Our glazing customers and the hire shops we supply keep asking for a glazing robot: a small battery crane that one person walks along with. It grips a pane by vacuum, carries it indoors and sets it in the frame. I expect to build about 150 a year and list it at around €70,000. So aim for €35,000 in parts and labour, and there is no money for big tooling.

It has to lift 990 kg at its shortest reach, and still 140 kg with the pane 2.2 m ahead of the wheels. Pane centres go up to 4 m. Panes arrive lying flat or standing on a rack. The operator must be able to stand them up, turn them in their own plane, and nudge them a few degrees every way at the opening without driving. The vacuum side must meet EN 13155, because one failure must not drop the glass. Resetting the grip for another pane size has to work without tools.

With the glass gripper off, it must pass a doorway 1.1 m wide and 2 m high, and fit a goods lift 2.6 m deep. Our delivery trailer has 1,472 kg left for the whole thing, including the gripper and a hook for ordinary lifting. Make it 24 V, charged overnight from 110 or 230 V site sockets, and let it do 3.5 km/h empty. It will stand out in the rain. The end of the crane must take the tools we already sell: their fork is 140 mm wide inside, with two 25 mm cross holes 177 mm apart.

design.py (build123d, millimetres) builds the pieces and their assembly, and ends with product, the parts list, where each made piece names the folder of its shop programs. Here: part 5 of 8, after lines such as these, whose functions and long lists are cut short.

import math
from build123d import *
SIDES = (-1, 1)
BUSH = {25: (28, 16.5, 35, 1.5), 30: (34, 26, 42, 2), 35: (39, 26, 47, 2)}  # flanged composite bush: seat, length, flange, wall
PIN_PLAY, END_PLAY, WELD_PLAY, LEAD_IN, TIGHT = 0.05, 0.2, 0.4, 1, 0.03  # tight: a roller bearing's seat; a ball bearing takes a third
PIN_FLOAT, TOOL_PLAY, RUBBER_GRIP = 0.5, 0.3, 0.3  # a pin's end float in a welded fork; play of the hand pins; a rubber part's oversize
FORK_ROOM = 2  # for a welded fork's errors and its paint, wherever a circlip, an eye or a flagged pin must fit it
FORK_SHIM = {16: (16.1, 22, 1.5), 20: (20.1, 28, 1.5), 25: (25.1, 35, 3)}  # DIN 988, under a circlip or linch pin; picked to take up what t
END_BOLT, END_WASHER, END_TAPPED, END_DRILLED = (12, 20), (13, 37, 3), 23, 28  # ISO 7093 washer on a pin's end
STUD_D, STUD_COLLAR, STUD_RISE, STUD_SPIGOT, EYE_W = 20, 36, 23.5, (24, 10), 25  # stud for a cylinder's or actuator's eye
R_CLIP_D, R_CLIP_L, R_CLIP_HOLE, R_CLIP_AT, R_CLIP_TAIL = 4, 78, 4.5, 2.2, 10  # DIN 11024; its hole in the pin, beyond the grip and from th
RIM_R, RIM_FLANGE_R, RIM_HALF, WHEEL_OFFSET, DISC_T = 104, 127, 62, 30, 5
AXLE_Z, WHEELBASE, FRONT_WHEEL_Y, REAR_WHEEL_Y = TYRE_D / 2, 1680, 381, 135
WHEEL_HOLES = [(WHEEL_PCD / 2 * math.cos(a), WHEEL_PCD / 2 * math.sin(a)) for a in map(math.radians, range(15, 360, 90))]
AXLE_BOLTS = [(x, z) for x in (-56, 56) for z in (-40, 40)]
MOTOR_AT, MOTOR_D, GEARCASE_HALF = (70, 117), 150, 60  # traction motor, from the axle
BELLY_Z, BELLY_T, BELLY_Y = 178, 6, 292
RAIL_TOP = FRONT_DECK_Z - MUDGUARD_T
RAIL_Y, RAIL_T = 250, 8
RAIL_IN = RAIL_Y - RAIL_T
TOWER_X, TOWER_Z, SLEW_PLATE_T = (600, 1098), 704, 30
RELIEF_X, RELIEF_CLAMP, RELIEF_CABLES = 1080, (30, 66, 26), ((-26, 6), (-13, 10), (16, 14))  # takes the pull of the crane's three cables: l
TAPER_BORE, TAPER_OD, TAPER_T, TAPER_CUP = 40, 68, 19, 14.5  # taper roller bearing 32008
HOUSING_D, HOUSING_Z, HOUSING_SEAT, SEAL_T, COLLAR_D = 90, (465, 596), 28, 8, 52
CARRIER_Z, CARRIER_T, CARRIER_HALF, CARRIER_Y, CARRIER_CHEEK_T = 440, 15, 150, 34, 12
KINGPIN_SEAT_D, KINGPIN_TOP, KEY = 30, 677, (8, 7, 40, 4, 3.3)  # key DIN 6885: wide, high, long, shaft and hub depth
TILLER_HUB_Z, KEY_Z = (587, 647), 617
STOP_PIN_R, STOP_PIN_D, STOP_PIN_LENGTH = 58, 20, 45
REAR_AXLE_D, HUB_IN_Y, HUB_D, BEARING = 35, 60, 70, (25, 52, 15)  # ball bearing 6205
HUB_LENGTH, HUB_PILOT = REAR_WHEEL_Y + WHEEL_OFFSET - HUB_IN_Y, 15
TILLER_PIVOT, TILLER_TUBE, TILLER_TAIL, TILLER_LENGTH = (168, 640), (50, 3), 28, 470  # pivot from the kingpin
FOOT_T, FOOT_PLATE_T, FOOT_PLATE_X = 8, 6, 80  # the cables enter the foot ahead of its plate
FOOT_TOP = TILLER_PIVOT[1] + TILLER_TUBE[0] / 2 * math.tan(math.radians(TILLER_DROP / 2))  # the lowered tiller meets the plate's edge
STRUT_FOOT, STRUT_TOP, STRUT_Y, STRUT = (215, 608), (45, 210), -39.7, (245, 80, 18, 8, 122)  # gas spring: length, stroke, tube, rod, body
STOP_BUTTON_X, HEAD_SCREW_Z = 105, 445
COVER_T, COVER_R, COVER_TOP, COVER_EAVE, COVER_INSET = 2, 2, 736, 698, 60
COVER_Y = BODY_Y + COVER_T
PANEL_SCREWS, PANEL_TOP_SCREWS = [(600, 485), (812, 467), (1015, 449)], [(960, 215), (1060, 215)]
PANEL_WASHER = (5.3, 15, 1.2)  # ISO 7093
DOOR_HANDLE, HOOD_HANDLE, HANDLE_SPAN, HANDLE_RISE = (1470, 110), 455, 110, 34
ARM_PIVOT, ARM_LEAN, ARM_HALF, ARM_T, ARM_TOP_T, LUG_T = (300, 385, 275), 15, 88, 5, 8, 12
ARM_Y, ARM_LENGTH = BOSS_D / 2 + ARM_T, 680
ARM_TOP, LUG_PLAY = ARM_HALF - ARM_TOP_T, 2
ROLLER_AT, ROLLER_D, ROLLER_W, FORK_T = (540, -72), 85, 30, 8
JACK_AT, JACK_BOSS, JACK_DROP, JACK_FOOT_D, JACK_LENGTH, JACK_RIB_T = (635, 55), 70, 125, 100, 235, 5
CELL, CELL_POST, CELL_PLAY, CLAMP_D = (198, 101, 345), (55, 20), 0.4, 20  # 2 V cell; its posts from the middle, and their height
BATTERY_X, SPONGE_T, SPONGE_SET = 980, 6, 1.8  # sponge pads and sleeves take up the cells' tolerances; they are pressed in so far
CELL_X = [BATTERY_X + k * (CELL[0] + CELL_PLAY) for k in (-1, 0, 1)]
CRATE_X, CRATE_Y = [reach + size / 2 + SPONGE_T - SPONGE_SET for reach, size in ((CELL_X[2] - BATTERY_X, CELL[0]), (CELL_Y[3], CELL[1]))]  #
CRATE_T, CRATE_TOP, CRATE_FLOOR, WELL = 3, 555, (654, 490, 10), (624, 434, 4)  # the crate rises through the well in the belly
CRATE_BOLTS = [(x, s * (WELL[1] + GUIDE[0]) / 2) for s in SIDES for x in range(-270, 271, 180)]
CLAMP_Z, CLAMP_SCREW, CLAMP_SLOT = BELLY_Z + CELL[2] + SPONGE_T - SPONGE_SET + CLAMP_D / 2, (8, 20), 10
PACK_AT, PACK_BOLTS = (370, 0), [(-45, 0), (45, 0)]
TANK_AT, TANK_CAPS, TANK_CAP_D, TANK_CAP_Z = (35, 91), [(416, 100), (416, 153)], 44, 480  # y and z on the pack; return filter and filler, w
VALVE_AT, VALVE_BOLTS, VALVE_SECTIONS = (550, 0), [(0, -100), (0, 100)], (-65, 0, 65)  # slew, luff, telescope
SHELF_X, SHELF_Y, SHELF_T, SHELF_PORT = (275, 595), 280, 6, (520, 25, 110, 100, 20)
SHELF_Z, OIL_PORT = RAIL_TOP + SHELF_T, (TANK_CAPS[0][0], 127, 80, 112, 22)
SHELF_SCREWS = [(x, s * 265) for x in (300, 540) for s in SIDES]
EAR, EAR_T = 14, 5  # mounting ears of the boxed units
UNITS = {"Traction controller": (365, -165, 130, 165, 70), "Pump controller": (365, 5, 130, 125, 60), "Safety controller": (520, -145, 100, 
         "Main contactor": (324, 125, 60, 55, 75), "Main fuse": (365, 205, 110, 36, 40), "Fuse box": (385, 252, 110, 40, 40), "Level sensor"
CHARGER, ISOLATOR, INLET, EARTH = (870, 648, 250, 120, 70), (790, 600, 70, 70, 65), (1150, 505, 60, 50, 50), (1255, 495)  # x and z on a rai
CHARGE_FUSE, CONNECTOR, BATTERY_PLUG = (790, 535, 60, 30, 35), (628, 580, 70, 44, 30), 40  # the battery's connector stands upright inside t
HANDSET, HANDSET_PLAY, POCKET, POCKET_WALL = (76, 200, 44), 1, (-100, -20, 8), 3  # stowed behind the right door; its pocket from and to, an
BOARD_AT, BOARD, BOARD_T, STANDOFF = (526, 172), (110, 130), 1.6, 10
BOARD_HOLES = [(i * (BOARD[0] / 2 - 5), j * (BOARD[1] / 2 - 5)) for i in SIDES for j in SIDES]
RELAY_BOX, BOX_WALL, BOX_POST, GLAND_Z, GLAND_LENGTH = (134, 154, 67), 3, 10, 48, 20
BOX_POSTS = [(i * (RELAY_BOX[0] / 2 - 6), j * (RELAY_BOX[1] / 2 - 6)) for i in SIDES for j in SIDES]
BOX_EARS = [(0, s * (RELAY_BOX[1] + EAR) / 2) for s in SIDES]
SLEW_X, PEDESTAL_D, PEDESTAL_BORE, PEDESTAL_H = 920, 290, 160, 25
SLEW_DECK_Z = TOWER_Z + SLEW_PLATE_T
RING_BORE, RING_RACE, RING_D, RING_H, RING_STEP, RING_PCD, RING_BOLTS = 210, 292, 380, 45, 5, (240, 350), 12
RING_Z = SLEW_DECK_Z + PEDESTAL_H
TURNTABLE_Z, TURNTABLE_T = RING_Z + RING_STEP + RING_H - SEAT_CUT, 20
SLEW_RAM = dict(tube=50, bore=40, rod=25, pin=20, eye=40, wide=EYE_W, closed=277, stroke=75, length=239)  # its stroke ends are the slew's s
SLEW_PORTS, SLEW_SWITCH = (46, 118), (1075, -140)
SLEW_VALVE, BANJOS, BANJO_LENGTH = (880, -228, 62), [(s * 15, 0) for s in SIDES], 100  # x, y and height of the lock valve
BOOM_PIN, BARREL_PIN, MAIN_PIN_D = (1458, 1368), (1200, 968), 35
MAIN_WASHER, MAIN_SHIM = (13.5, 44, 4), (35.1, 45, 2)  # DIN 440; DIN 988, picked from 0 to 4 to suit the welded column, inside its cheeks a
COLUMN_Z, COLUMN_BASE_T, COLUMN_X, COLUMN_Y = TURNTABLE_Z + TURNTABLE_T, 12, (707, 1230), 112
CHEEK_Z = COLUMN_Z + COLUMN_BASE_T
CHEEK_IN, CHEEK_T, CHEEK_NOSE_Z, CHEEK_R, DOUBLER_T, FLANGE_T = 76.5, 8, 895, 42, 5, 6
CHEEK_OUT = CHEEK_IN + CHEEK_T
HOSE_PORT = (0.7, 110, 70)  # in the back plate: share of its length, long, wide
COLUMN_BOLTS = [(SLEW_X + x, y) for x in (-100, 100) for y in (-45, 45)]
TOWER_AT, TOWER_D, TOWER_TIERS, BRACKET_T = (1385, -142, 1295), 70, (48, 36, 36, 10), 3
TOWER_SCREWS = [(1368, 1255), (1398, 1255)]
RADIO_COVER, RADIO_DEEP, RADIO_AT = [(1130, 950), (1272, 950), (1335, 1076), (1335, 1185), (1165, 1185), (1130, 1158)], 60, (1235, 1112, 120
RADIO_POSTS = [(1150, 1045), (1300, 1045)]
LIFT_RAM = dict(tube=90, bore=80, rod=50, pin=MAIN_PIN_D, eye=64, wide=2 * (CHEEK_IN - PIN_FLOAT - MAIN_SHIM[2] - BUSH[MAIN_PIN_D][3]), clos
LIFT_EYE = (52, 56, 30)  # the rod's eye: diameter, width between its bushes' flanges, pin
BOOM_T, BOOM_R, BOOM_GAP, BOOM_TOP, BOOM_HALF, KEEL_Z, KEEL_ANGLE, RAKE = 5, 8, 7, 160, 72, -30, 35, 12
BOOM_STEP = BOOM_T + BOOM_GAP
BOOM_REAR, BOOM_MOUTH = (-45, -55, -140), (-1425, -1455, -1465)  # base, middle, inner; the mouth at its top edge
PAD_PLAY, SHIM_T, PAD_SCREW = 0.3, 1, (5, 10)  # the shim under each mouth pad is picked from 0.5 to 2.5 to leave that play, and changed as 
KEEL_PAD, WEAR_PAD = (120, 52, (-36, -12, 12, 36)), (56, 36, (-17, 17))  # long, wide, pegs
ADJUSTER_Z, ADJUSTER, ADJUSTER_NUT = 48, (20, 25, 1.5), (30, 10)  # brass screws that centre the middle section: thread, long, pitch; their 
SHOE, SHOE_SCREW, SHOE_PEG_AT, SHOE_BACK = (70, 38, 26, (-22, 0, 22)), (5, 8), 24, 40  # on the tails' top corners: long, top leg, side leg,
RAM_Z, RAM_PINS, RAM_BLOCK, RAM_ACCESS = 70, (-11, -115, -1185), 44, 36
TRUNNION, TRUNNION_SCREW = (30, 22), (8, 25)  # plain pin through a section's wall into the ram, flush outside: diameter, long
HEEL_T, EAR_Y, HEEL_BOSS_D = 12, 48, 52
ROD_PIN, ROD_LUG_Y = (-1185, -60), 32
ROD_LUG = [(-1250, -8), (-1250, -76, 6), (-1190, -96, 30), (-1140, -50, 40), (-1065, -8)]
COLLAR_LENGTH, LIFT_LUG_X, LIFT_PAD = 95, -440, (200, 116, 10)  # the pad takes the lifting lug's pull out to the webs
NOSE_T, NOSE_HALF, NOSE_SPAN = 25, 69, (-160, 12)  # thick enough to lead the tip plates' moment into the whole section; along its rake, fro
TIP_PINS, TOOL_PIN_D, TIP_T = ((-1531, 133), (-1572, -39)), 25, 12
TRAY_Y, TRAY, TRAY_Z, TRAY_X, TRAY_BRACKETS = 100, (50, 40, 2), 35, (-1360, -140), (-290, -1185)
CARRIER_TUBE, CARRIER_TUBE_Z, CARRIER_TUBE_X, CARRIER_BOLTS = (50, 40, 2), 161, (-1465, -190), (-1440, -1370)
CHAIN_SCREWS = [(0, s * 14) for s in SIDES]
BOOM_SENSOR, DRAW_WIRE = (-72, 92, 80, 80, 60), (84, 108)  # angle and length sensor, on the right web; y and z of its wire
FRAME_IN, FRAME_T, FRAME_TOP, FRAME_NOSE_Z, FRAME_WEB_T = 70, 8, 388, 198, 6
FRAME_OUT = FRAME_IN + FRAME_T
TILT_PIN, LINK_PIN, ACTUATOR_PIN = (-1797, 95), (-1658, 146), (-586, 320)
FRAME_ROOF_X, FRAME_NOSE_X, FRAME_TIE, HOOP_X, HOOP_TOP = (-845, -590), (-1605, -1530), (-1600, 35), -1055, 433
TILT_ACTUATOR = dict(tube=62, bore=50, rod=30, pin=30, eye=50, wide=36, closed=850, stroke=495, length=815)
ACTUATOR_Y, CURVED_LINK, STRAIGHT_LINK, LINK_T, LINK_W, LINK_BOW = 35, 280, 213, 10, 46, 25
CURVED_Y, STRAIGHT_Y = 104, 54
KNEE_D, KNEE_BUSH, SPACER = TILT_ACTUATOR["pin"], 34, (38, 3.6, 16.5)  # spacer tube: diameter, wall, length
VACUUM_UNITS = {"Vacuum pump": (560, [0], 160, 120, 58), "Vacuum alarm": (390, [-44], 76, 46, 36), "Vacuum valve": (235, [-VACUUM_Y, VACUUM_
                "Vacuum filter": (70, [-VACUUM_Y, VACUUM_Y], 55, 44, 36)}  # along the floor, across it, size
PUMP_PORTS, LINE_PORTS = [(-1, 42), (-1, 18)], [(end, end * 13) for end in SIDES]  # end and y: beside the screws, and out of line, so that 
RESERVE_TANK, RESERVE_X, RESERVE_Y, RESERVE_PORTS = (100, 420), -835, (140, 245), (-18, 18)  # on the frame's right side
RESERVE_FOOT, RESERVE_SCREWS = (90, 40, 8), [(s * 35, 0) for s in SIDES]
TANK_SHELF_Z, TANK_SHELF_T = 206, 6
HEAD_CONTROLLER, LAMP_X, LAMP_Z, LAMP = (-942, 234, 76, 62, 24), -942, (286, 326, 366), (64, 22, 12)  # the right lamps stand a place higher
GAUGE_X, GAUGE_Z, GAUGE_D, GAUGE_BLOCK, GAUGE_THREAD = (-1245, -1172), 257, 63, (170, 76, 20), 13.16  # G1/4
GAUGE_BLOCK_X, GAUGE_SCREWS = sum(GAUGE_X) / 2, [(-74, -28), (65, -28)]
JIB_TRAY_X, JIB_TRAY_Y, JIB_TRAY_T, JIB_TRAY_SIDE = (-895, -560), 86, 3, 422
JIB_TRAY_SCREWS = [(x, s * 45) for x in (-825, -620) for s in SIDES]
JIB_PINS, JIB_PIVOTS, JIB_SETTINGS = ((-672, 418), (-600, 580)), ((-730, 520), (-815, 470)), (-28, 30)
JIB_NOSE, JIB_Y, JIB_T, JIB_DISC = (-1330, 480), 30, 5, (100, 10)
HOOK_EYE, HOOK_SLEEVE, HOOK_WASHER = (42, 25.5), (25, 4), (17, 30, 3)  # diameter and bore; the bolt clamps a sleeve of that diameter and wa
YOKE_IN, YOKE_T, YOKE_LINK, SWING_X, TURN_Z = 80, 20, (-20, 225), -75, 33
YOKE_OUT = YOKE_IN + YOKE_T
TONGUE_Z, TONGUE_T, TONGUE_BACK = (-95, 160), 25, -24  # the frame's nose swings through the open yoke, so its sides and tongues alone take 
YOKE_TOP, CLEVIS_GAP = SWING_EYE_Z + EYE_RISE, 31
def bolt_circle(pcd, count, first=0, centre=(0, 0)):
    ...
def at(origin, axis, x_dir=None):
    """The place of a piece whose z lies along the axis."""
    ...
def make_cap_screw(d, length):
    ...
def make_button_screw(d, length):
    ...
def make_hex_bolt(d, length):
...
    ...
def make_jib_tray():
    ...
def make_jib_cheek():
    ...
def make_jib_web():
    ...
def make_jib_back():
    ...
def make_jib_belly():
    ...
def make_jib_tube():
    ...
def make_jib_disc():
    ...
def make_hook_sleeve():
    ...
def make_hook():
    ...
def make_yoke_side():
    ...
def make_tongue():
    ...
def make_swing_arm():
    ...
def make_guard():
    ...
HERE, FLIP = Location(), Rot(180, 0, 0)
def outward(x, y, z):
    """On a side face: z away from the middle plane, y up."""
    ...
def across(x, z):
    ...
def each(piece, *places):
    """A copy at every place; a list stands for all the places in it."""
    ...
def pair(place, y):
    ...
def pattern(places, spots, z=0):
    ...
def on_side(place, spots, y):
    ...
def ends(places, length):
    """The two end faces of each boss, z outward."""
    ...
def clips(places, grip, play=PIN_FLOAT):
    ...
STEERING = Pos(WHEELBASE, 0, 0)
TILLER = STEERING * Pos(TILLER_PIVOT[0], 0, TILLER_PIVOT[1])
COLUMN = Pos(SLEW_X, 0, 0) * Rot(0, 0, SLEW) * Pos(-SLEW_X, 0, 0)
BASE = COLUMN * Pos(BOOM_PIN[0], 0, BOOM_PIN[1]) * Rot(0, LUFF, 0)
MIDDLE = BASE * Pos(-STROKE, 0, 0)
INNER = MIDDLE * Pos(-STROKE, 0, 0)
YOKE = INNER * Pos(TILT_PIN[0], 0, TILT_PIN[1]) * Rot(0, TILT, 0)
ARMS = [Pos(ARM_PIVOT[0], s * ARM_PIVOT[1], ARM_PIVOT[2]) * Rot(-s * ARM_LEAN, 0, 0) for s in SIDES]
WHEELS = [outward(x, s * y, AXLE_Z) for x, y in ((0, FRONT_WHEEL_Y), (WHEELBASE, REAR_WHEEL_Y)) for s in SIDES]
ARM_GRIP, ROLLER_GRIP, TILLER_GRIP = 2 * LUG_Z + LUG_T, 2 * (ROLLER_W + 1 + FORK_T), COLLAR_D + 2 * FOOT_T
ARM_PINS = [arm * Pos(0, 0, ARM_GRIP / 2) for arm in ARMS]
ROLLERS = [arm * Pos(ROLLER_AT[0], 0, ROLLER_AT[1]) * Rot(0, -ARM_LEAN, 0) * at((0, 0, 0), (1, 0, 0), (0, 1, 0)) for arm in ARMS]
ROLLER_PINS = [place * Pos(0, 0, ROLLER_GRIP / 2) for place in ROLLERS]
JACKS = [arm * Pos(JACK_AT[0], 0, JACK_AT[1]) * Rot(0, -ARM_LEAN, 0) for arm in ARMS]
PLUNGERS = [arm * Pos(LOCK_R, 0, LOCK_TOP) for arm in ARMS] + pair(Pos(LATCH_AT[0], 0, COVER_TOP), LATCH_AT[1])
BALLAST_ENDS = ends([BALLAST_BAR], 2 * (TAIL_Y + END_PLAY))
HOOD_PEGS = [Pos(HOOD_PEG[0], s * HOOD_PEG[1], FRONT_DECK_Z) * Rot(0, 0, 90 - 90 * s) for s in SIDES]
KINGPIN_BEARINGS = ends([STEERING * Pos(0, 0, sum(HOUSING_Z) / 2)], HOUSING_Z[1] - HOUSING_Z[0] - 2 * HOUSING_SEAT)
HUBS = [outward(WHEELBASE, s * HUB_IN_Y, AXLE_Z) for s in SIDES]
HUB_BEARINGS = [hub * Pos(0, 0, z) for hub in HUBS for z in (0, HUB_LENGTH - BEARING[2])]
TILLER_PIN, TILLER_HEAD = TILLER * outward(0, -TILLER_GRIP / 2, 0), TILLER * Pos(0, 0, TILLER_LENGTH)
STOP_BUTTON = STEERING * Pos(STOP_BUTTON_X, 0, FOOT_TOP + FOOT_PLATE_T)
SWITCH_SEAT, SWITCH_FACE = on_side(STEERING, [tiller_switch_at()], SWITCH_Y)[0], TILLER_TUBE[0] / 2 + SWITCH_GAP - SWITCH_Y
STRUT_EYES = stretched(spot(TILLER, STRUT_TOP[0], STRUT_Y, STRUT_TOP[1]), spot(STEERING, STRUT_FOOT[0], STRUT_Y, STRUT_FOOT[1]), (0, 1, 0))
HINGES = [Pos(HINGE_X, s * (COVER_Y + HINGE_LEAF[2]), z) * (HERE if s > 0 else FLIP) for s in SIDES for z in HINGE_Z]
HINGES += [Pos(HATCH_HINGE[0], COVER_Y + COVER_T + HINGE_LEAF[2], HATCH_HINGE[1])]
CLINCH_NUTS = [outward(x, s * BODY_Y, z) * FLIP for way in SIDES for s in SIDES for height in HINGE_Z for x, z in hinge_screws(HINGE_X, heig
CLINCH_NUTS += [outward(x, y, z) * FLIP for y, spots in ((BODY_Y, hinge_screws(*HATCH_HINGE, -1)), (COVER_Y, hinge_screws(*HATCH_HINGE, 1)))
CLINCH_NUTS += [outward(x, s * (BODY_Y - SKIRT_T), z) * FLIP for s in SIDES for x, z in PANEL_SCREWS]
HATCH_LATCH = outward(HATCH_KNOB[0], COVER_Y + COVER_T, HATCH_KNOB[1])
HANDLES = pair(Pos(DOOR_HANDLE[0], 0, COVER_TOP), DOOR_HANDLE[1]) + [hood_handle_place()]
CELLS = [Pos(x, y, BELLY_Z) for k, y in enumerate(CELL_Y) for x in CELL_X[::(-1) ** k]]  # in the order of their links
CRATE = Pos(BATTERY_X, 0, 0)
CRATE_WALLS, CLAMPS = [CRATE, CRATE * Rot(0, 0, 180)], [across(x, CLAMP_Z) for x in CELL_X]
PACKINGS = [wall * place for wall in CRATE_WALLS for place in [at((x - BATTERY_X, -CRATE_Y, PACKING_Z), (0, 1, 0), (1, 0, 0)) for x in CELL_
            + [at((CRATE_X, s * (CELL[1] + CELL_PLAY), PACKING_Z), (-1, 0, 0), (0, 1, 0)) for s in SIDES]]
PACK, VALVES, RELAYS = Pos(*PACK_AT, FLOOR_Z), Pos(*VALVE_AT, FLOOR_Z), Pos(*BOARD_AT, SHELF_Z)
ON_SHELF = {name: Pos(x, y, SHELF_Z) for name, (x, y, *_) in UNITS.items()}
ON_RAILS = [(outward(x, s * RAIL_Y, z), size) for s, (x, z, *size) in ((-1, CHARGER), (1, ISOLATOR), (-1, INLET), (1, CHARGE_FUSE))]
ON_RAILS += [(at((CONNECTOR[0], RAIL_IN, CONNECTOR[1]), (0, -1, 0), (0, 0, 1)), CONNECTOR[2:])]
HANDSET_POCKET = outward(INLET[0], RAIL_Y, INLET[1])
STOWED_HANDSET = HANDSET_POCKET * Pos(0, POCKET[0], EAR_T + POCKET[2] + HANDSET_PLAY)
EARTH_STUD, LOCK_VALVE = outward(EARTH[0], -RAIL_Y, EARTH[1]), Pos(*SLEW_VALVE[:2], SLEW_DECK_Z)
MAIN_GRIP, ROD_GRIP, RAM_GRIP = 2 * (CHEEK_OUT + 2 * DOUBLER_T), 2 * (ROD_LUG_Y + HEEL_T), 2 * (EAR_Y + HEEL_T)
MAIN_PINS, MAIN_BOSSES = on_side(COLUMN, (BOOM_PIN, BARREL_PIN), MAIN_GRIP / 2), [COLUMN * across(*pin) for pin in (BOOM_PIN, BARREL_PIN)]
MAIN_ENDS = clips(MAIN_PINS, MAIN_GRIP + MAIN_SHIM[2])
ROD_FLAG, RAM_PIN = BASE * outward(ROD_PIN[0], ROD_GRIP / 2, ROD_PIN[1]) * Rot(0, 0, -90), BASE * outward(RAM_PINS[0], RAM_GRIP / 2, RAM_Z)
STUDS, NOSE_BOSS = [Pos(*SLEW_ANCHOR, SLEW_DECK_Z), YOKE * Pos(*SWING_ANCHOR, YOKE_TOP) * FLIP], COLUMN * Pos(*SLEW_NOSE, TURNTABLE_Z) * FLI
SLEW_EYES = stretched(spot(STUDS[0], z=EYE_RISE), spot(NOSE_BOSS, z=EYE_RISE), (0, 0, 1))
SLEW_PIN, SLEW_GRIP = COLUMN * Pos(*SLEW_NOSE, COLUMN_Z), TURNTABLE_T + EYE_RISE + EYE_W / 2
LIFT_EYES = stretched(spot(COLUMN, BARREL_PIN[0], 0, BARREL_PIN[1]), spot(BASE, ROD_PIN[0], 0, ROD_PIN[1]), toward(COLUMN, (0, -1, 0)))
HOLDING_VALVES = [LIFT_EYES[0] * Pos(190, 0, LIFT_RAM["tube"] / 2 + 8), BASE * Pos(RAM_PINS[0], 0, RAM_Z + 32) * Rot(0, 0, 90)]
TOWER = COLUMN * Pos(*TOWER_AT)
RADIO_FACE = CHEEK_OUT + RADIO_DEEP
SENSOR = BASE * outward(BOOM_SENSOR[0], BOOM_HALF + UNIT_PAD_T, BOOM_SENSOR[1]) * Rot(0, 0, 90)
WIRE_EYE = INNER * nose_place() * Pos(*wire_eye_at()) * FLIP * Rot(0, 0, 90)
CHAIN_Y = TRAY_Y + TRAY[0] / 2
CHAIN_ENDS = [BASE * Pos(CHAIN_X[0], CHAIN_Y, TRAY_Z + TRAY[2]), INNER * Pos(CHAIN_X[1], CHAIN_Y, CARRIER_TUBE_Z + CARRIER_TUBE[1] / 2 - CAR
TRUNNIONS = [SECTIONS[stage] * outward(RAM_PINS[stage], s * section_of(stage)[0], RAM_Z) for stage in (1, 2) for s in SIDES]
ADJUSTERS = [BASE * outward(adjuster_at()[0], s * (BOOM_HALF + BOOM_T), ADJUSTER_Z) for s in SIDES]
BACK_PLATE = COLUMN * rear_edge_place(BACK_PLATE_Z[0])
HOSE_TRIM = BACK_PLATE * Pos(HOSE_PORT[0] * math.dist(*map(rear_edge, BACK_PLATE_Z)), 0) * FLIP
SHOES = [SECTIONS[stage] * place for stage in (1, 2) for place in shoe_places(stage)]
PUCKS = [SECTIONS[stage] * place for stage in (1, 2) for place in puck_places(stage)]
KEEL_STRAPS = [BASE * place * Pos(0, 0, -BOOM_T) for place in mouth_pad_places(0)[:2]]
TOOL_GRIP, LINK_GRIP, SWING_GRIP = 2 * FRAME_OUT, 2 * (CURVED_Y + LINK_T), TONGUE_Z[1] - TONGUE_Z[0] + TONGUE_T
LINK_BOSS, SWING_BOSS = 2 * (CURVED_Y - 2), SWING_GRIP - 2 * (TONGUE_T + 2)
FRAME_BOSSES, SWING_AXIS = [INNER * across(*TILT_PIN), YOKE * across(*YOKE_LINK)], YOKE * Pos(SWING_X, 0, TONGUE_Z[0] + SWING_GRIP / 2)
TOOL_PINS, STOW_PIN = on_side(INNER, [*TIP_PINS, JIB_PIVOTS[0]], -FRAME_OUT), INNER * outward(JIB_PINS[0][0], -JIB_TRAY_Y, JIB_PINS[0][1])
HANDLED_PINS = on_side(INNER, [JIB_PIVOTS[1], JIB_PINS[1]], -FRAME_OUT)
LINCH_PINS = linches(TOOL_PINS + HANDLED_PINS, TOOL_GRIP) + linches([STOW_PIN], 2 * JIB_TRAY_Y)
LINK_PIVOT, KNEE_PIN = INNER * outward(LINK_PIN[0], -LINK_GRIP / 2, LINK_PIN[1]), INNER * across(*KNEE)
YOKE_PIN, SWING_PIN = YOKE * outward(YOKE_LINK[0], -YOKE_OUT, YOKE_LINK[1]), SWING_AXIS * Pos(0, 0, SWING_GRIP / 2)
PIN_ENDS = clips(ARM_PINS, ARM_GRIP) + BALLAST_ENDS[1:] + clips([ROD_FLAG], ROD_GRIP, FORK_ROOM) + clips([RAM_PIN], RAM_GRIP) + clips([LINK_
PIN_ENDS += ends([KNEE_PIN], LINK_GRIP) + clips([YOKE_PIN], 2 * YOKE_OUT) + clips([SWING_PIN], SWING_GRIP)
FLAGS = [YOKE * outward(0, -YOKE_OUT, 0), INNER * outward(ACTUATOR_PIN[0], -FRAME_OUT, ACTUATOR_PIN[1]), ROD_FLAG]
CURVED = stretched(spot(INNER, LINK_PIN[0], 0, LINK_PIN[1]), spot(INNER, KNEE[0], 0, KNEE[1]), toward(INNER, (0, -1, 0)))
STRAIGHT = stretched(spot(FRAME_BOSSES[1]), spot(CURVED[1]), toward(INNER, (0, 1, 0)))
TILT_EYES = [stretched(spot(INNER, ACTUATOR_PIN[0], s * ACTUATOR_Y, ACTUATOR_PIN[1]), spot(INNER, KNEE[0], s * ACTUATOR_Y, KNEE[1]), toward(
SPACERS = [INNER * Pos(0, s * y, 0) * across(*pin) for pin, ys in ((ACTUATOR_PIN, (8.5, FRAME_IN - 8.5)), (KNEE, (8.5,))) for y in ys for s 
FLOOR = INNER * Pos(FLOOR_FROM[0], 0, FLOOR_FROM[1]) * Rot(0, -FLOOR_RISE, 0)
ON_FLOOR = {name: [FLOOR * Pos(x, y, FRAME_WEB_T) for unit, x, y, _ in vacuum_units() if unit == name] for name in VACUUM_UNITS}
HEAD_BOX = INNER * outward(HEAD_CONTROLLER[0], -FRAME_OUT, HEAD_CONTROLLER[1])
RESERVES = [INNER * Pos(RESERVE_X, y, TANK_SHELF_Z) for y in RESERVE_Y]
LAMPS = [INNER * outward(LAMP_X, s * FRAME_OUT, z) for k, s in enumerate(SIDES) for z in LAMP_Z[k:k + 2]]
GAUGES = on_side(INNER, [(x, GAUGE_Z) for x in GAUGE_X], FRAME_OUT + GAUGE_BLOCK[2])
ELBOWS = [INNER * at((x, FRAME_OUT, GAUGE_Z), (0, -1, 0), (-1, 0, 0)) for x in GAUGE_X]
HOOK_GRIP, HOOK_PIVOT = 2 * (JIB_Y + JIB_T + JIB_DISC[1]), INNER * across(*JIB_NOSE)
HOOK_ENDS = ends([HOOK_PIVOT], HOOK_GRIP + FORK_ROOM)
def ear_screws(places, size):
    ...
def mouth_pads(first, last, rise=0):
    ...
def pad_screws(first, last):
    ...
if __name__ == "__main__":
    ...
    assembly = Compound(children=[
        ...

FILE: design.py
        outward(MOTOR_AT[0], -GEARCASE_HALF, AXLE_Z + MOTOR_AT[1]) * make_motor_brake(),  # Motor brake-1
        *each(make_drive_hub(), WHEELS[:2]),  # Drive hub
        *each(make_axle_shim(), [outward(0, s * RAIL_IN, AXLE_Z) for s in SIDES]),  # Axle shim
        *each(make_hex_bolt(12, 25), *[on_side(Pos(0, 0, AXLE_Z), AXLE_BOLTS, s * RAIL_Y) for s in SIDES]),  # Axle bolt
        *each(make_tyre(), WHEELS),  # Tyre
        *each(make_rim(), WHEELS),  # Rim
        *each(make_hex_bolt(12, 20), pattern(WHEELS, WHEEL_HOLES, WHEEL_OFFSET + DISC_T)),  # Wheel bolt
        # ---- Steering
        STEERING * make_kingpin(),  # Kingpin-1
        *each(make_taper_cup(), KINGPIN_BEARINGS),  # Bearing cup
        *each(make_taper_cone(), KINGPIN_BEARINGS),  # Bearing cone
        *each(make_ring(COLLAR_D, TAPER_OD + RUBBER_GRIP, SEAL_T), [place * Pos(0, 0, HOUSING_SEAT - SEAL_T) for place in KINGPIN_BEARINGS]),  # Kingpin seal
        STEERING * Pos(KINGPIN_SEAT_D / 2 - KEY[3], 0, KEY_Z) * make_key(*KEY),  # Kingpin key-1
        STEERING * Pos(0, 0, TILLER_HUB_Z[1]) * make_ring(21, 37, 3),  # Kingpin washer-1
        STEERING * Pos(0, 0, TILLER_HUB_Z[1] + 3) * make_nut(20, locking=True),  # Kingpin nut-1
        STEERING * Pos(0, 0, CARRIER_Z) * make_carrier_top(),  # Carrier top-1
        STEERING * Pos(STOP_PIN_R, 0, CARRIER_Z) * make_round_bar(STOP_PIN_D, STOP_PIN_LENGTH),  # Stop pin-1
        *each(make_carrier_cheek(), pair(STEERING, CARRIER_Y - CARRIER_CHEEK_T / 2)),  # Carrier cheek
        across(WHEELBASE, AXLE_Z) * make_rear_axle(),  # Rear axle-1
        *each(make_rear_hub(), HUBS),  # Rear hub
        *each(make_ring(BEARING[0], 33.6, BEARING[2]), HUB_BEARINGS),  # Inner race
        *each(make_ring(33.6, *BEARING[1:]), HUB_BEARINGS),  # Outer race
        *each(make_circlip(BEARING[0]), clips([hub * FLIP for hub in HUBS], HUB_LENGTH, END_PLAY)),  # Hub circlip
        *each(make_hub_cap(), [hub * Pos(0, 0, HUB_LENGTH + HUB_PILOT) for hub in HUBS]),  # Hub cap
        # ---- Tiller
        STEERING * make_tiller_hub(),  # Tiller hub-1
        *each(make_foot_cheek(), pair(STEERING, (COLLAR_D + FOOT_T) / 2)),  # Foot cheek
        STEERING * Pos(0, 0, FOOT_TOP) * make_foot_plate(),  # Foot plate-1
        STEERING * Pos(0, TILLER_GRIP / 2, 0) * make_switch_bracket(),  # Switch bracket-1
        SWITCH_SEAT * make_proximity_switch(SWITCH_FACE, SWITCH_FACE + 30),  # Tiller switch-1
        STOP_BUTTON * make_stop_button(),  # Stop button-1
        STOP_BUTTON * make_stop_mushroom(),  # Stop mushroom-1
        *each(make_ring(22, 29, 6), STOP_BUTTON * Pos(0, 0, -FOOT_PLATE_T) * FLIP, HATCH_LATCH * Pos(0, 0, -COVER_T) * FLIP),  # Ring nut
        TILLER * make_tiller_tube(),  # Tiller tube-1
        TILLER * Pos(0, -TILLER_TUBE[0] / 2, 0) * make_strut_lug(),  # Strut lug-1
        TILLER_PIN * make_pin(16, TILLER_GRIP),  # Tiller pin-1
        *each(make_circlip(16), clips([TILLER_PIN], TILLER_GRIP, FORK_ROOM)),  # Tiller circlip
        *each(make_ring(*FORK_SHIM[16]), clips([TILLER_PIN], TILLER_GRIP, 0)),  # Tiller shim
        STRUT_EYES[0] * make_strut_tube(),  # Strut tube-1
        STRUT_EYES[1] * make_strut_rod(),  # Strut rod-1
        *each(make_shoulder_screw(), on_side(TILLER, [STRUT_TOP], -TILLER_TUBE[0] / 2 - FOOT_T), on_side(STEERING, [STRUT_FOOT], -TILLER_GRIP / 2)),  # Strut screw
        TILLER_HEAD * make_tiller_head(),  # Tiller head-1
        *each(make_butterfly(), TILLER_HEAD, TILLER_HEAD * Rot(0, 0, 180)),  # Butterfly
        TILLER_HEAD * make_belly_button(),  # Belly button-1
        *each(make_button_screw(8, 20), [TILLER * outward(0, s * TILLER_TUBE[0] / 2, HEAD_SCREW_Z) for s in SIDES]),  # Tiller screw
        # ---- Stabilisers
        *each(make_boss(2 * ARM_HALF), ARMS),  # Arm boss
        *each(make_bush(25), ends(ARMS, 2 * ARM_HALF)),  # Arm bush
        *each(make_arm_side(), *[pair(arm, ARM_Y - ARM_T / 2) for arm in ARMS]),  # Arm side
        *each(make_arm_top(), [arm * Pos(0, 0, ARM_TOP) for arm in ARMS]),  # Arm top
        *each(make_lock_bracket(), [arm * Pos(0, 0, ARM_HALF) for arm in ARMS]),  # Lock bracket
        *each(make_roller_fork(), [place * Pos(0, 0, s * (ROLLER_GRIP - FORK_T) / 2) for place in ROLLERS for s in SIDES]),  # Roller fork
        *each(make_roller(), ends(ROLLERS, ROLLER_W + 0.6)),  # Roller
        *each(make_pin(20, ROLLER_GRIP), ROLLER_PINS),  # Roller pin
        *each(make_circlip(20), clips(ROLLER_PINS, ROLLER_GRIP, FORK_ROOM)),  # Roller circlip
        *each(make_ring(*FORK_SHIM[20]), clips(ROLLER_PINS, ROLLER_GRIP, 0)),  # Roller shim
        *each(make_jack_boss(), JACKS),  # Jack boss
        *each(make_jack_foot(), [jack * Pos(0, 0, -JACK_DROP) for jack in JACKS]),  # Jack foot
        *each(make_nut(20), [jack * Pos(0, 0, JACK_BOSS / 2) for jack in JACKS]),  # Jack nut
        *each(make_capped_pin(25, ARM_GRIP), ARM_PINS),  # Arm pin
        *each(make_ring(*END_WASHER), PIN_ENDS, BALLAST_ENDS[0]),  # End washer
        *each(make_hex_bolt(*END_BOLT), [place * Pos(0, 0, END_WASHER[2]) for place in PIN_ENDS]),  # End bolt
        *each(make_plunger_body(), PLUNGERS),  # Plunger body
        *each(make_plunger_pin(), PLUNGERS),  # Plunger pin
        # ---- Covers
        HERE * make_hood_top(),  # Hood top-1
        HERE * make_hood_cheek(-1),  # Left hood cheek-1
        HERE * make_hood_cheek(1),  # Right hood cheek-1
        *each(make_hood_lug(), HOOD_PEGS),  # Hood lug
        *each(make_hood_peg(), HOOD_PEGS),  # Hood peg
        HERE * make_side_panel(-1),  # Left panel-1
        HERE * make_side_panel(1),  # Right panel-1
        HERE * make_slew_cover(),  # Slew cover-1
        *each(make_ring(*PANEL_WASHER), *[on_side(HERE, PANEL_SCREWS, s * COVER_Y) for s in SIDES]),  # Panel washer
        *each(make_button_screw(5, 10), *[on_side(HERE, PANEL_SCREWS, s * (COVER_Y + PANEL_WASHER[2])) for s in SIDES]),  # Panel screw
        *each(make_button_screw(6, 12), [Pos(x, s * y, COVER_TOP) for s in SIDES for x, y in PANEL_TOP_SCREWS]),  # Top screw
        Pos(0, COVER_Y, 0) * make_hatch(),  # Hatch-1
        Pos(0, COVER_Y, 0) * make_hinge_shim(),  # Hinge shim-1
        HATCH_LATCH * make_latch_body(),  # Latch body-1
        HATCH_LATCH * make_latch_knob(),  # Latch knob-1
        HATCH_LATCH * make_latch_cam(),  # Latch cam-1
        HATCH_LATCH * Pos(0, 0, -17.1) * FLIP * make_hex_bolt(6, 10),  # Cam bolt-1
        HERE * make_door(-1),  # Left door-1
        HERE * make_door(1),  # Right door-1
        *each(make_latch_pad(), [place * Pos(0, 0, -COVER_T) for place in PLUNGERS[2:]]),  # Latch pad
        *each(make_hinge_leaf(False), HINGES),  # Fixed leaf
        *each(make_hinge_leaf(True), HINGES),  # Moving leaf
        *each(make_button_screw(5, 12), [hinge * across(x, z) for hinge in HINGES for x, z in hinge_screws(0, 0, -1)]),  # Post screw
        *each(make_button_screw(5, 12), [hinge * across(x, z) for hinge in HINGES for x, z in hinge_screws(0, 0, 1)]),  # Leaf screw
        *each(make_clinch_nut(), CLINCH_NUTS),  # Clinch nut
        *each(make_handle(), HANDLES),  # Handle
        *each(make_button_screw(6, 12), pattern([place * FLIP for place in HANDLES], [(s * HANDLE_SPAN / 2, 0) for s in SIDES], COVER_T)),  # Handle screw
        # ---- Battery, hydraulics and electrics
        *each(make_cell(), CELLS),  # Battery cell
        *each(make_packing(), PACKINGS),  # Cell packing
        CRATE * Pos(0, 0, BELLY_Z) * make_battery_floor(),  # Battery floor-1
        *each(make_battery_wall(), CRATE_WALLS),  # Battery wall
        *each(make_tie_rod(CLAMP_D, CRATE_Y, CLAMP_SCREW[0]), CLAMPS),  # Battery clamp
        *each(make_ring(CLAMP_D, CLAMP_D + 2 * SPONGE_T, 2 * CRATE_Y), [clamp * Pos(0, 0, -CRATE_Y) for clamp in CLAMPS]),  # Clamp sleeve
        *each(make_button_screw(*CLAMP_SCREW), [outward(x, s * (CRATE_Y + CRATE_T), CLAMP_Z) for s in SIDES for x in CELL_X]),  # Clamp bolt
        *each(make_hex_bolt(10, 25), pattern(CRATE * Pos(0, 0, BELLY_Z) * FLIP, CRATE_BOLTS, BELLY_T)),  # Battery bolt
        PACK * make_pump_block(),  # Pump block-1
        PACK * outward(0, -35, 85) * make_pump_motor(),  # Pump motor-1
        PACK * outward(0, *TANK_AT) * make_oil_tank(),  # Oil tank-1
        VALVES * make_valve_bank(),  # Valve bank-1
        *each(make_hex_bolt(10, 20), pattern(PACK * FLIP, PACK_BOLTS, BELLY_T), pattern(VALVES * FLIP, VALVE_BOLTS, BELLY_T)),  # Belly bolt
        Pos(0, 0, RAIL_TOP) * make_shelf(),  # Shelf-1
        Pos(*SHELF_PORT[:2], SHELF_Z) * make_edge_trim(*SHELF_PORT[2:], SHELF_T),  # Shelf trim-1
        *each(make_cap_screw(6, 12), pattern(HERE, SHELF_SCREWS, SHELF_Z)),  # Shelf screw
        ON_SHELF["Traction controller"] * make_boxed_unit(UNITS["Traction controller"][2:], studs=5),  # Traction controller-1
        ON_SHELF["Pump controller"] * make_boxed_unit(UNITS["Pump controller"][2:], studs=3),  # Pump controller-1
        ON_SHELF["Safety controller"] * make_boxed_unit(UNITS["Safety controller"][2:], plugs=4),  # Safety controller-1
        ON_SHELF["Main contactor"] * make_boxed_unit(UNITS["Main contactor"][2:], studs=2, plugs=0),  # Main contactor-1
        ON_SHELF["Main fuse"] * make_boxed_unit(UNITS["Main fuse"][2:], studs=2, plugs=0),  # Main fuse-1
        ON_SHELF["Fuse box"] * make_boxed_unit(UNITS["Fuse box"][2:], studs=3),  # Fuse box-1
        ON_SHELF["Level sensor"] * make_boxed_unit(UNITS["Level sensor"][2:]),  # Level sensor-1
        *each(make_cap_screw(5, 10), *[ear_screws(ON_SHELF[name], unit[2:]) for name, unit in UNITS.items()], pattern(RELAYS, BOX_EARS, EAR_T)),  # Unit screw
        ON_RAILS[0][0] * make_boxed_unit(CHARGER[2:], fins=9),  # Charger-1
        ON_RAILS[1][0] * make_isolator(),  # Isolator-1
        ON_RAILS[2][0] * make_boxed_unit(INLET[2:]),  # Mains inlet-1
        ON_RAILS[3][0] * make_boxed_unit(CHARGE_FUSE[2:], studs=2, plugs=0),  # Charge fuse-1
        ON_RAILS[4][0] * make_boxed_unit(CONNECTOR[2:], plugs=0),  # Battery socket-1
        ON_RAILS[4][0] * make_battery_plug(),  # Battery plug-1
        EARTH_STUD * make_ring(6.4, 14, 2),  # Earth lug-1
        EARTH_STUD * Pos(0, 0, 2) * make_hex_bolt(6, 10),  # Earth bolt-1
        HANDSET_POCKET * make_handset_pocket(),  # Handset pocket-1
        STOWED_HANDSET * make_handset(),  # Handset-1
        STOWED_HANDSET * at((0, HANDSET[1] - 11, HANDSET[2] / 2), (0, 1, 0)) * make_stop_mushroom(),  # Handset stop-1
        *each(make_cap_screw(5, 12), *[ear_screws(*unit) for unit in ON_RAILS], ear_screws(HANDSET_POCKET, INLET[2:])),  # Rail screw
        RELAYS * make_relay_box(),  # Relay box-1
        RELAYS * Pos(0, 0, RELAY_BOX[2]) * make_relay_lid(),  # Relay lid-1
        *each(make_cap_screw(4, 12), pattern(RELAYS, BOX_POSTS, RELAY_BOX[2] + BOX_WALL)),  # Lid screw
        RELAYS * Pos(0, 0, STANDOFF) * make_relay_board(),  # Relay board-1
        *each(make_cap_screw(3, 6), pattern(RELAYS, BOARD_HOLES, STANDOFF + BOARD_T)),  # Board screw
        # ---- Slew
        Pos(*SLEW_SWITCH, SLEW_DECK_Z) * make_proximity_switch(-SLEW_PLATE_T - 10, TURNTABLE_Z - SLEW_DECK_Z - 3),  # Centre switch-1
        Pos(RELIEF_X, 0, TOWER_Z) * make_harness_clamp(),  # Harness clamp-1
        Pos(RELIEF_X, 0, TOWER_Z - RELIEF_CLAMP[2]) * FLIP * make_cap_screw(8, 35),  # Harness screw-1
        Pos(SLEW_X, 0, RING_Z) * make_slew_inner_ring(),  # Slew inner ring-1
        COLUMN * Pos(SLEW_X, 0, RING_Z) * make_slew_outer_ring(),  # Slew outer ring-1
        *each(make_cap_screw(12, 80), pattern(Pos(SLEW_X, 0, TOWER_Z) * FLIP, bolt_circle(RING_PCD[0], RING_BOLTS))),  # Ring screw
        SLEW_EYES[0] * make_slew_barrel(),  # Slew barrel-1
        SLEW_EYES[1] * make_rod(SLEW_RAM),  # Slew rod-1
        LOCK_VALVE * make_slew_valve(),  # Slew valve-1
        *each(make_banjo_bolt(), pattern(LOCK_VALVE, BANJOS, SLEW_VALVE[2])),  # Banjo bolt
        *each(make_circlip(STUD_D), [stud * Pos(0, 0, STUD_RISE + EYE_W + 1) for stud in STUDS]),  # Stud circlip

        COLUMN * Pos(0, 0, TURNTABLE_Z) * make_turntable(),  # Turntable-1
        NOSE_BOSS * make_nose_boss(),  # Nose boss-1
        SLEW_PIN * make_slew_pin(),  # Slew pin-1
        *each(make_r_clip(), clips([SLEW_PIN], SLEW_GRIP, R_CLIP_AT)),  # Slew clip
        *each(make_cap_screw(12, 35), pattern(COLUMN, ring_bolts(False), COLUMN_Z)),  # Turntable screw
        *each(make_cap_screw(12, 50), pattern(COLUMN, ring_bolts(True), CHEEK_Z)),  # Through screw
        *each(make_hex_bolt(16, 30), pattern(COLUMN, COLUMN_BOLTS, CHEEK_Z)),  # Column bolt
        # ---- Column
        COLUMN * Pos(0, 0, COLUMN_Z) * make_column_base(),  # Column base-1
        *each(make_column_cheek(), pair(COLUMN, CHEEK_IN + CHEEK_T / 2)),  # Column cheek
        *each(make_doubler(), pair(COLUMN, CHEEK_OUT + DOUBLER_T / 2)),  # Doubler
        *each(make_pin_pad(), pair(COLUMN, CHEEK_OUT + 1.5 * DOUBLER_T)),  # Pin pad
        *each(make_top_doubler(), pair(COLUMN, CHEEK_OUT + DOUBLER_T)),  # Top doubler
        *each(make_front_flange(), pair(COLUMN, (COLUMN_Y + CHEEK_OUT) / 2)),  # Front flange
        *each(make_rear_flange(), pair(COLUMN * rear_edge_place(CHEEK_Z), (COLUMN_Y + CHEEK_OUT) / 2)),  # Rear flange
        BACK_PLATE * make_back_plate(),  # Back plate-1
        HOSE_TRIM * make_edge_trim(*HOSE_PORT[1:], 30, FLANGE_T),  # Column trim-1
        *each(make_capped_pin(MAIN_PIN_D, MAIN_GRIP + MAIN_SHIM[2]), MAIN_PINS),  # Main pin
        *each(make_ring(*MAIN_SHIM), ends(MAIN_BOSSES, 2 * (CHEEK_IN - MAIN_SHIM[2])), clips(MAIN_PINS, MAIN_GRIP, 0)),  # Main shim
        *each(make_ring(*MAIN_WASHER), MAIN_ENDS),  # Main washer
        *each(make_hex_bolt(*END_BOLT), pattern(MAIN_ENDS, [(0, 0)], MAIN_WASHER[2])),  # Main bolt
        COLUMN * make_tower_bracket(),  # Tower bracket-1
        *each(make_button_screw(6, 10), on_side(COLUMN, TOWER_SCREWS, -CHEEK_OUT - BRACKET_T)),  # Bracket screw
        TOWER * make_tower_base(),  # Tower base-1
        TOWER * Pos(0, 0, TOWER_TIERS[0]) * make_tower_tier(TOWER_TIERS[1]),  # Green tier-1
        TOWER * Pos(0, 0, sum(TOWER_TIERS[:2])) * make_tower_tier(TOWER_TIERS[2]),  # Red tier-1
        TOWER * Pos(0, 0, sum(TOWER_TIERS[:3])) * make_tower_tier(TOWER_TIERS[3]),  # Tower cap-1
        *each(make_cap_screw(5, 12), pair(TOWER * FLIP * Pos(0, 0, 14 + BRACKET_T), 18)),  # Tower screw
        *each(make_standoff(6, 10, RADIO_DEEP, 8), on_side(COLUMN, RADIO_POSTS, CHEEK_OUT)),  # Radio standoff
        COLUMN * make_radio_cover(),  # Radio cover-1
        *each(make_button_screw(6, 12), on_side(COLUMN, RADIO_POSTS, RADIO_FACE + COVER_T)),  # Cover screw
        COLUMN * outward(RADIO_AT[0], RADIO_FACE, RADIO_AT[1]) * FLIP * make_radio(),  # Radio-1
        *each(make_button_screw(5, 10), on_side(COLUMN, ears_at(*RADIO_AT), RADIO_FACE + COVER_T)),  # Radio screw
        # ---- Lift cylinder
        LIFT_EYES[0] * make_lift_barrel(),  # Lift barrel-1
        LIFT_EYES[0] * at((LIFT_RAM["length"], 0, 0), (1, 0, 0)) * make_gland_band(),  # Lift gland-1
        LIFT_EYES[1] * make_rod(LIFT_RAM, (*LIFT_EYE[:2], BUSH[LIFT_EYE[2]][0])),  # Lift rod-1
        *each(make_bush(LIFT_EYE[2]), ends([LIFT_EYES[1] * across(0, 0)], LIFT_EYE[1])),  # Rod bush
        *each(make_bush(MAIN_PIN_D), ends([BASE * across(0, 0), LIFT_EYES[0] * across(0, 0)], LIFT_RAM["wide"])),  # Main bush
        *each(make_holding_valve(), HOLDING_VALVES),  # Holding valve
        *each(make_cap_screw(8, 45), pattern(HOLDING_VALVES, [(s * 25, 0) for s in SIDES], 34)),  # Valve screw
        ROD_FLAG * make_flag_pin(LIFT_EYE[2], ROD_GRIP, capped=True),  # Rod pin-1
        # ---- Boom
        BASE * make_shell(0, -1),  # Left base shell-1
        BASE * make_shell(0, 1),  # Right base shell-1
        MIDDLE * make_shell(1, -1),  # Left middle shell-1
        MIDDLE * make_shell(1, 1),  # Right middle shell-1
        INNER * make_shell(2, -1),  # Left inner shell-1
        INNER * make_shell(2, 1),  # Right inner shell-1
        BASE * make_shell(0, -1, tail=True),  # Left base tail-1
        BASE * make_shell(0, 1, tail=True),  # Right base tail-1
        MIDDLE * make_shell(1, -1, tail=True),  # Left middle tail-1
        MIDDLE * make_shell(1, 1, tail=True),  # Right middle tail-1
        INNER * make_shell(2, -1, tail=True),  # Left inner tail-1
        INNER * make_shell(2, 1, tail=True),  # Right inner tail-1
        *each(make_keel_strap(), KEEL_STRAPS),  # Keel strap
        BASE * make_collar(),  # Collar-1
        MIDDLE * make_band(-1),  # Left band-1
        MIDDLE * make_band(1),  # Right band-1
        BASE * Pos(BOOM_REAR[0], 0, 0) * make_heel_plate(),  # Heel plate-1
        *each(make_heel_ear(), pair(BASE, EAR_Y + HEEL_T / 2)),  # Heel ear
        BASE * across(0, 0) * make_boss(LIFT_RAM["wide"], HEEL_BOSS_D, MAIN_PIN_D + 1, MAIN_PIN_D),  # Heel boss-1
        *each(make_rod_lug(), pair(BASE, ROD_LUG_Y + HEEL_T / 2)),  # Rod lug
        BASE * Pos(ROD_LUG[0][0], 0, 0) * make_lug_tie(),  # Lug tie-1
        BASE * Pos(LIFT_LUG_X, 0, BOOM_TOP) * make_lifting_pad(),  # Lifting pad-1
        BASE * Pos(LIFT_LUG_X, 0, BOOM_TOP + LIFT_PAD[2]) * make_lifting_lug(),  # Lifting lug-1
        *each(make_wear_pad(KEEL_PAD, SHIM_T), mouth_pads(0, 2)),  # Keel shim
        *each(make_wear_pad(WEAR_PAD, SHIM_T), mouth_pads(2, 5)),  # Wear shim
        *each(make_wear_pad(KEEL_PAD), mouth_pads(0, 2, SHIM_T)),  # Keel pad
        *each(make_wear_pad(WEAR_PAD), mouth_pads(2, 5, SHIM_T)),  # Wear pad
        *each(make_set_screw(*ADJUSTER[:2]), [place * Pos(0, 0, ADJUSTER[1] + PAD_PLAY - BOOM_STEP - BOOM_T) for place in ADJUSTERS]),  # Adjuster
        *each(make_thin_nut(), ADJUSTERS),  # Adjuster nut
        *each(make_set_screw(*PAD_SCREW), pad_screws(0, 2)),  # Keel screw
        *each(make_button_screw(*PAD_SCREW), pad_screws(2, 5)),  # Pad screw
        *each(make_shoe(), SHOES),  # Shoe
        *each(make_set_screw(*SHOE_SCREW), [shoe * peg for shoe in SHOES for peg in shoe_pegs(SHOE_SCREW[1] - BOOM_T)]),  # Shoe screw
        *each(make_puck(), PUCKS),  # Puck
        BASE * Pos(0, 0, RAM_Z) * make_tele_rod(),  # Ram rod-1
        MIDDLE * Pos(0, 0, RAM_Z) * make_tele_stage(),  # Ram stage-1
        INNER * Pos(0, 0, RAM_Z) * make_tele_barrel(),  # Ram barrel-1
        *each(make_trunnion_pin(), TRUNNIONS),  # Trunnion pin
        *each(make_cap_screw(*TRUNNION_SCREW), [place * Pos(0, 0, -TRUNNION_SCREW[0] - 1) for place in TRUNNIONS]),  # Trunnion screw
        RAM_PIN * make_capped_pin(25, RAM_GRIP),  # Ram pin-1
        SENSOR * make_unit_pad(BOOM_SENSOR[2:]),  # Sensor pad-1
        SENSOR * make_boxed_unit(BOOM_SENSOR[2:]),  # Boom sensor-1
        *each(make_cap_screw(5, 10), ear_screws(SENSOR, BOOM_SENSOR[2:])),  # Sensor screw
        *each(make_tray_bracket(), [BASE * Pos(x, BOOM_HALF, TRAY_Z) for x in TRAY_BRACKETS]),  # Tray bracket
        BASE * Pos(0, TRAY_Y, TRAY_Z) * make_chain_tray(),  # Chain tray-1
        *each(make_button_screw(6, 10), [BASE * Pos(x, CHAIN_Y, TRAY_Z + TRAY[2]) for x in TRAY_BRACKETS]),  # Tray screw
        INNER * nose_place() * make_nose_plate(),  # Nose plate-1
        *each(make_tip_plate(), pair(INNER, NOSE_HALF - TIP_T / 2)),  # Tip plate
        INNER * Pos(0, TRAY_Y, 0) * make_carrier_arm(),  # Carrier arm-1
        INNER * Pos(0, CHAIN_Y, CARRIER_TUBE_Z) * make_carrier_tube(),  # Carrier tube-1
        *each(make_cap_screw(8, 10), on_side(INNER, [(x, CARRIER_TUBE_Z) for x in CARRIER_BOLTS], TRAY_Y + CARRIER_TUBE[2])),  # Carrier bolt
        *each(make_chain_end(), CHAIN_ENDS),  # Chain end
        *each(make_button_screw(5, 8), pattern([place * FLIP for place in CHAIN_ENDS], CHAIN_SCREWS, TRAY[2])),  # Chain screw
        WIRE_EYE * make_eye_bolt(),  # Wire eye-1
        # ---- Head frame and vacuum unit
        *each(make_frame_side(), pair(INNER, FRAME_IN + FRAME_T / 2)),  # Frame side
        FLOOR * make_frame_floor(),  # Frame floor-1
        INNER * Pos(0, 0, FRAME_TOP) * make_frame_roof(),  # Frame roof-1
        INNER * Pos(0, 0, FRAME_NOSE_Z) * make_frame_nose(),  # Frame nose-1
        INNER * across(*FRAME_TIE) * make_tie_rod(CLAMP_D, FRAME_IN),  # Frame tie-1
        *each(make_hex_bolt(12, 25), *[on_side(INNER, [FRAME_TIE], s * FRAME_OUT) for s in SIDES]),  # Tie bolt
        INNER * Pos(HOOP_X, 0, 0) * make_hoop(),  # Hoop-1
        *each(make_boss(TOOL_GRIP), FRAME_BOSSES),  # Frame boss
        INNER * across(*LINK_PIN) * make_boss(LINK_BOSS),  # Link boss-1
        *each(make_bush(25), ends(FRAME_BOSSES, TOOL_GRIP), ends([INNER * across(*LINK_PIN)], LINK_BOSS), ends([SWING_AXIS], SWING_BOSS)),  # Head bush
        *each(make_tool_pin(TOOL_GRIP), TOOL_PINS),  # Tool pin
        *each(make_tool_pin(TOOL_GRIP, handle=True), HANDLED_PINS),  # Jib pin
        STOW_PIN * make_tool_pin(2 * JIB_TRAY_Y),  # Stow pin-1
        *each(make_linch_pin(), LINCH_PINS),  # Linch pin
        *each(make_linch_ring(), LINCH_PINS),  # Linch ring
        *each(make_ring(*FORK_SHIM[TOOL_PIN_D]), clips(TOOL_PINS + HANDLED_PINS, TOOL_GRIP, 0), clips([STOW_PIN], 2 * JIB_TRAY_Y, 0)),  # Tool shim
        *each(make_boxed_unit(VACUUM_UNITS["Vacuum pump"][2:], ports=PUMP_PORTS), ON_FLOOR["Vacuum pump"]),  # Vacuum pump
        *each(make_boxed_unit(VACUUM_UNITS["Vacuum alarm"][2:]), ON_FLOOR["Vacuum alarm"]),  # Vacuum alarm
        *each(make_boxed_unit(VACUUM_UNITS["Vacuum valve"][2:], ports=LINE_PORTS), ON_FLOOR["Vacuum valve"]),  # Vacuum valve
        *each(make_boxed_unit(VACUUM_UNITS["Vacuum filter"][2:], studs=1, plugs=0, ports=LINE_PORTS), ON_FLOOR["Vacuum filter"]),  # Vacuum filter
        INNER * Pos(RESERVE_X, 0, TANK_SHELF_Z) * make_tank_shelf(),  # Tank shelf-1
        *each(make_reserve_tank(), RESERVES),  # Reserve tank
        *each(make_cap_screw(6, 12), pattern([tank * FLIP for tank in RESERVES], RESERVE_SCREWS, TANK_SHELF_T)),  # Tank screw
        *each(make_cap_screw(5, 10), *[ear_screws(ON_FLOOR[name], unit[2:]) for name, unit in VACUUM_UNITS.items()]),  # Floor screw
        HEAD_BOX * make_boxed_unit(HEAD_CONTROLLER[2:], plugs=2),  # Head controller-1
        *each(make_lamp(), LAMPS[::2]),  # Green lamp
        *each(make_lamp(), LAMPS[1::2]),  # Red lamp
        *each(make_cap_screw(5, 12), ear_screws(HEAD_BOX, HEAD_CONTROLLER[2:]), ear_screws(LAMPS, LAMP)),  # Lamp screw
        INNER * outward(GAUGE_BLOCK_X, FRAME_OUT + GAUGE_BLOCK[2], GAUGE_Z) * Rot(0, 180, 0) * make_gauge_block(),  # Gauge block-1
        *each(make_cap_screw(6, 30), on_side(INNER * Pos(GAUGE_BLOCK_X, 0, GAUGE_Z), GAUGE_SCREWS, FRAME_OUT + GAUGE_BLOCK[2])),  # Gauge screw
        *each(make_gauge(), GAUGES),  # Gauge
        *each(make_gauge_dial(), GAUGES),  # Gauge dial
        *each(make_elbow(), ELBOWS),  # Gauge elbow
        # ---- Tilt linkage
        FLAGS[0] * make_flag_pin(25, 2 * YOKE_OUT),  # Tilt pin-1
        FLAGS[0] * make_flag(25),  # Tilt flag-1
        FLAGS[1] * make_flag_pin(TILT_ACTUATOR["pin"], TOOL_GRIP),  # Actuator pin-1
        *each(make_flag(TILT_ACTUATOR["pin"]), FLAGS[1:]),  # Actuator flag
        *each(make_button_screw(6, 12), pattern(FLAGS, [flag_screw((0, 0))], FLANGE_T)),  # Flag screw
        *each(make_actuator(TILT_ACTUATOR, 70), [eyes[0] for eyes in TILT_EYES]),  # Tilt actuator
        *each(make_rod(TILT_ACTUATOR), [eyes[1] for eyes in TILT_EYES]),  # Tilt tube
        *each(make_curved_link(), pair(CURVED[0], -CURVED_Y - LINK_T / 2)),  # Curved link
        *each(make_straight_link(), pair(STRAIGHT[0], STRAIGHT_Y + LINK_T / 2)),  # Straight link
        *each(make_ring(KNEE_D, KNEE_BUSH, LINK_T), [place * across(0, 0) * Pos(0, 0, -LINK_T / 2) for place in pair(STRAIGHT[1], STRAIGHT_Y + LINK_T / 2)]),  # Knee bush
        *each(make_spacer(), SPACERS),  # Spacer
        LINK_PIVOT * make_capped_pin(25, LINK_GRIP),  # Link pin-1
        KNEE_PIN * make_knee_pin(),  # Knee pin-1
        YOKE_PIN * make_capped_pin(25, 2 * YOKE_OUT),  # Yoke pin-1
        SWING_PIN * make_capped_pin(25, SWING_GRIP),  # Swing pin-1
        # ---- Hook jib
        INNER * make_jib_tray(),  # Jib tray-1
        *each(make_button_screw(6, 10), pattern(INNER, JIB_TRAY_SCREWS, FRAME_TOP + JIB_TRAY_T)),  # Jib screw
        *each(make_jib_cheek(), pair(INNER, FRAME_IN + FRAME_T / 2)),  # Jib cheek
        *each(make_jib_web(), pair(INNER, JIB_Y + JIB_T / 2)),  # Jib web
        INNER * make_jib_back(),  # Jib back-1
        INNER * Pos(0, 0, HOOP_TOP) * make_jib_belly(),  # Jib belly-1
        *each(make_jib_tube(), [INNER * across(*pivot) for pivot in JIB_PIVOTS]),  # Jib tube
        *each(make_jib_disc(), pair(INNER * Pos(JIB_NOSE[0], 0, JIB_NOSE[1]), (HOOK_GRIP - JIB_DISC[1]) / 2)),  # Jib disc
        INNER * Pos(JIB_NOSE[0], 0, JIB_NOSE[1]) * make_hook(),  # Hook-1
        HOOK_PIVOT * make_hook_sleeve(),  # Hook sleeve-1
        *each(make_ring(*HOOK_WASHER), HOOK_ENDS),  # Hook washer
        HOOK_ENDS[0] * Pos(0, 0, HOOK_WASHER[2]) * make_hex_bolt(16, 120),  # Hook bolt-1
        HOOK_ENDS[1] * Pos(0, 0, HOOK_WASHER[2]) * make_nut(16, locking=True),  # Hook nut-1
        # ---- Yoke and swing
        *each(make_yoke_side(), pair(YOKE, YOKE_IN + YOKE_T / 2)),  # Yoke side
        *each(make_tongue(), [YOKE * Pos(0, 0, z) for z in TONGUE_Z]),  # Tongue
        YOKE * Pos(0, 0, YOKE_TOP) * make_swing_arm(),  # Swing arm-1
        YOKE * make_guard(),  # Guard-1
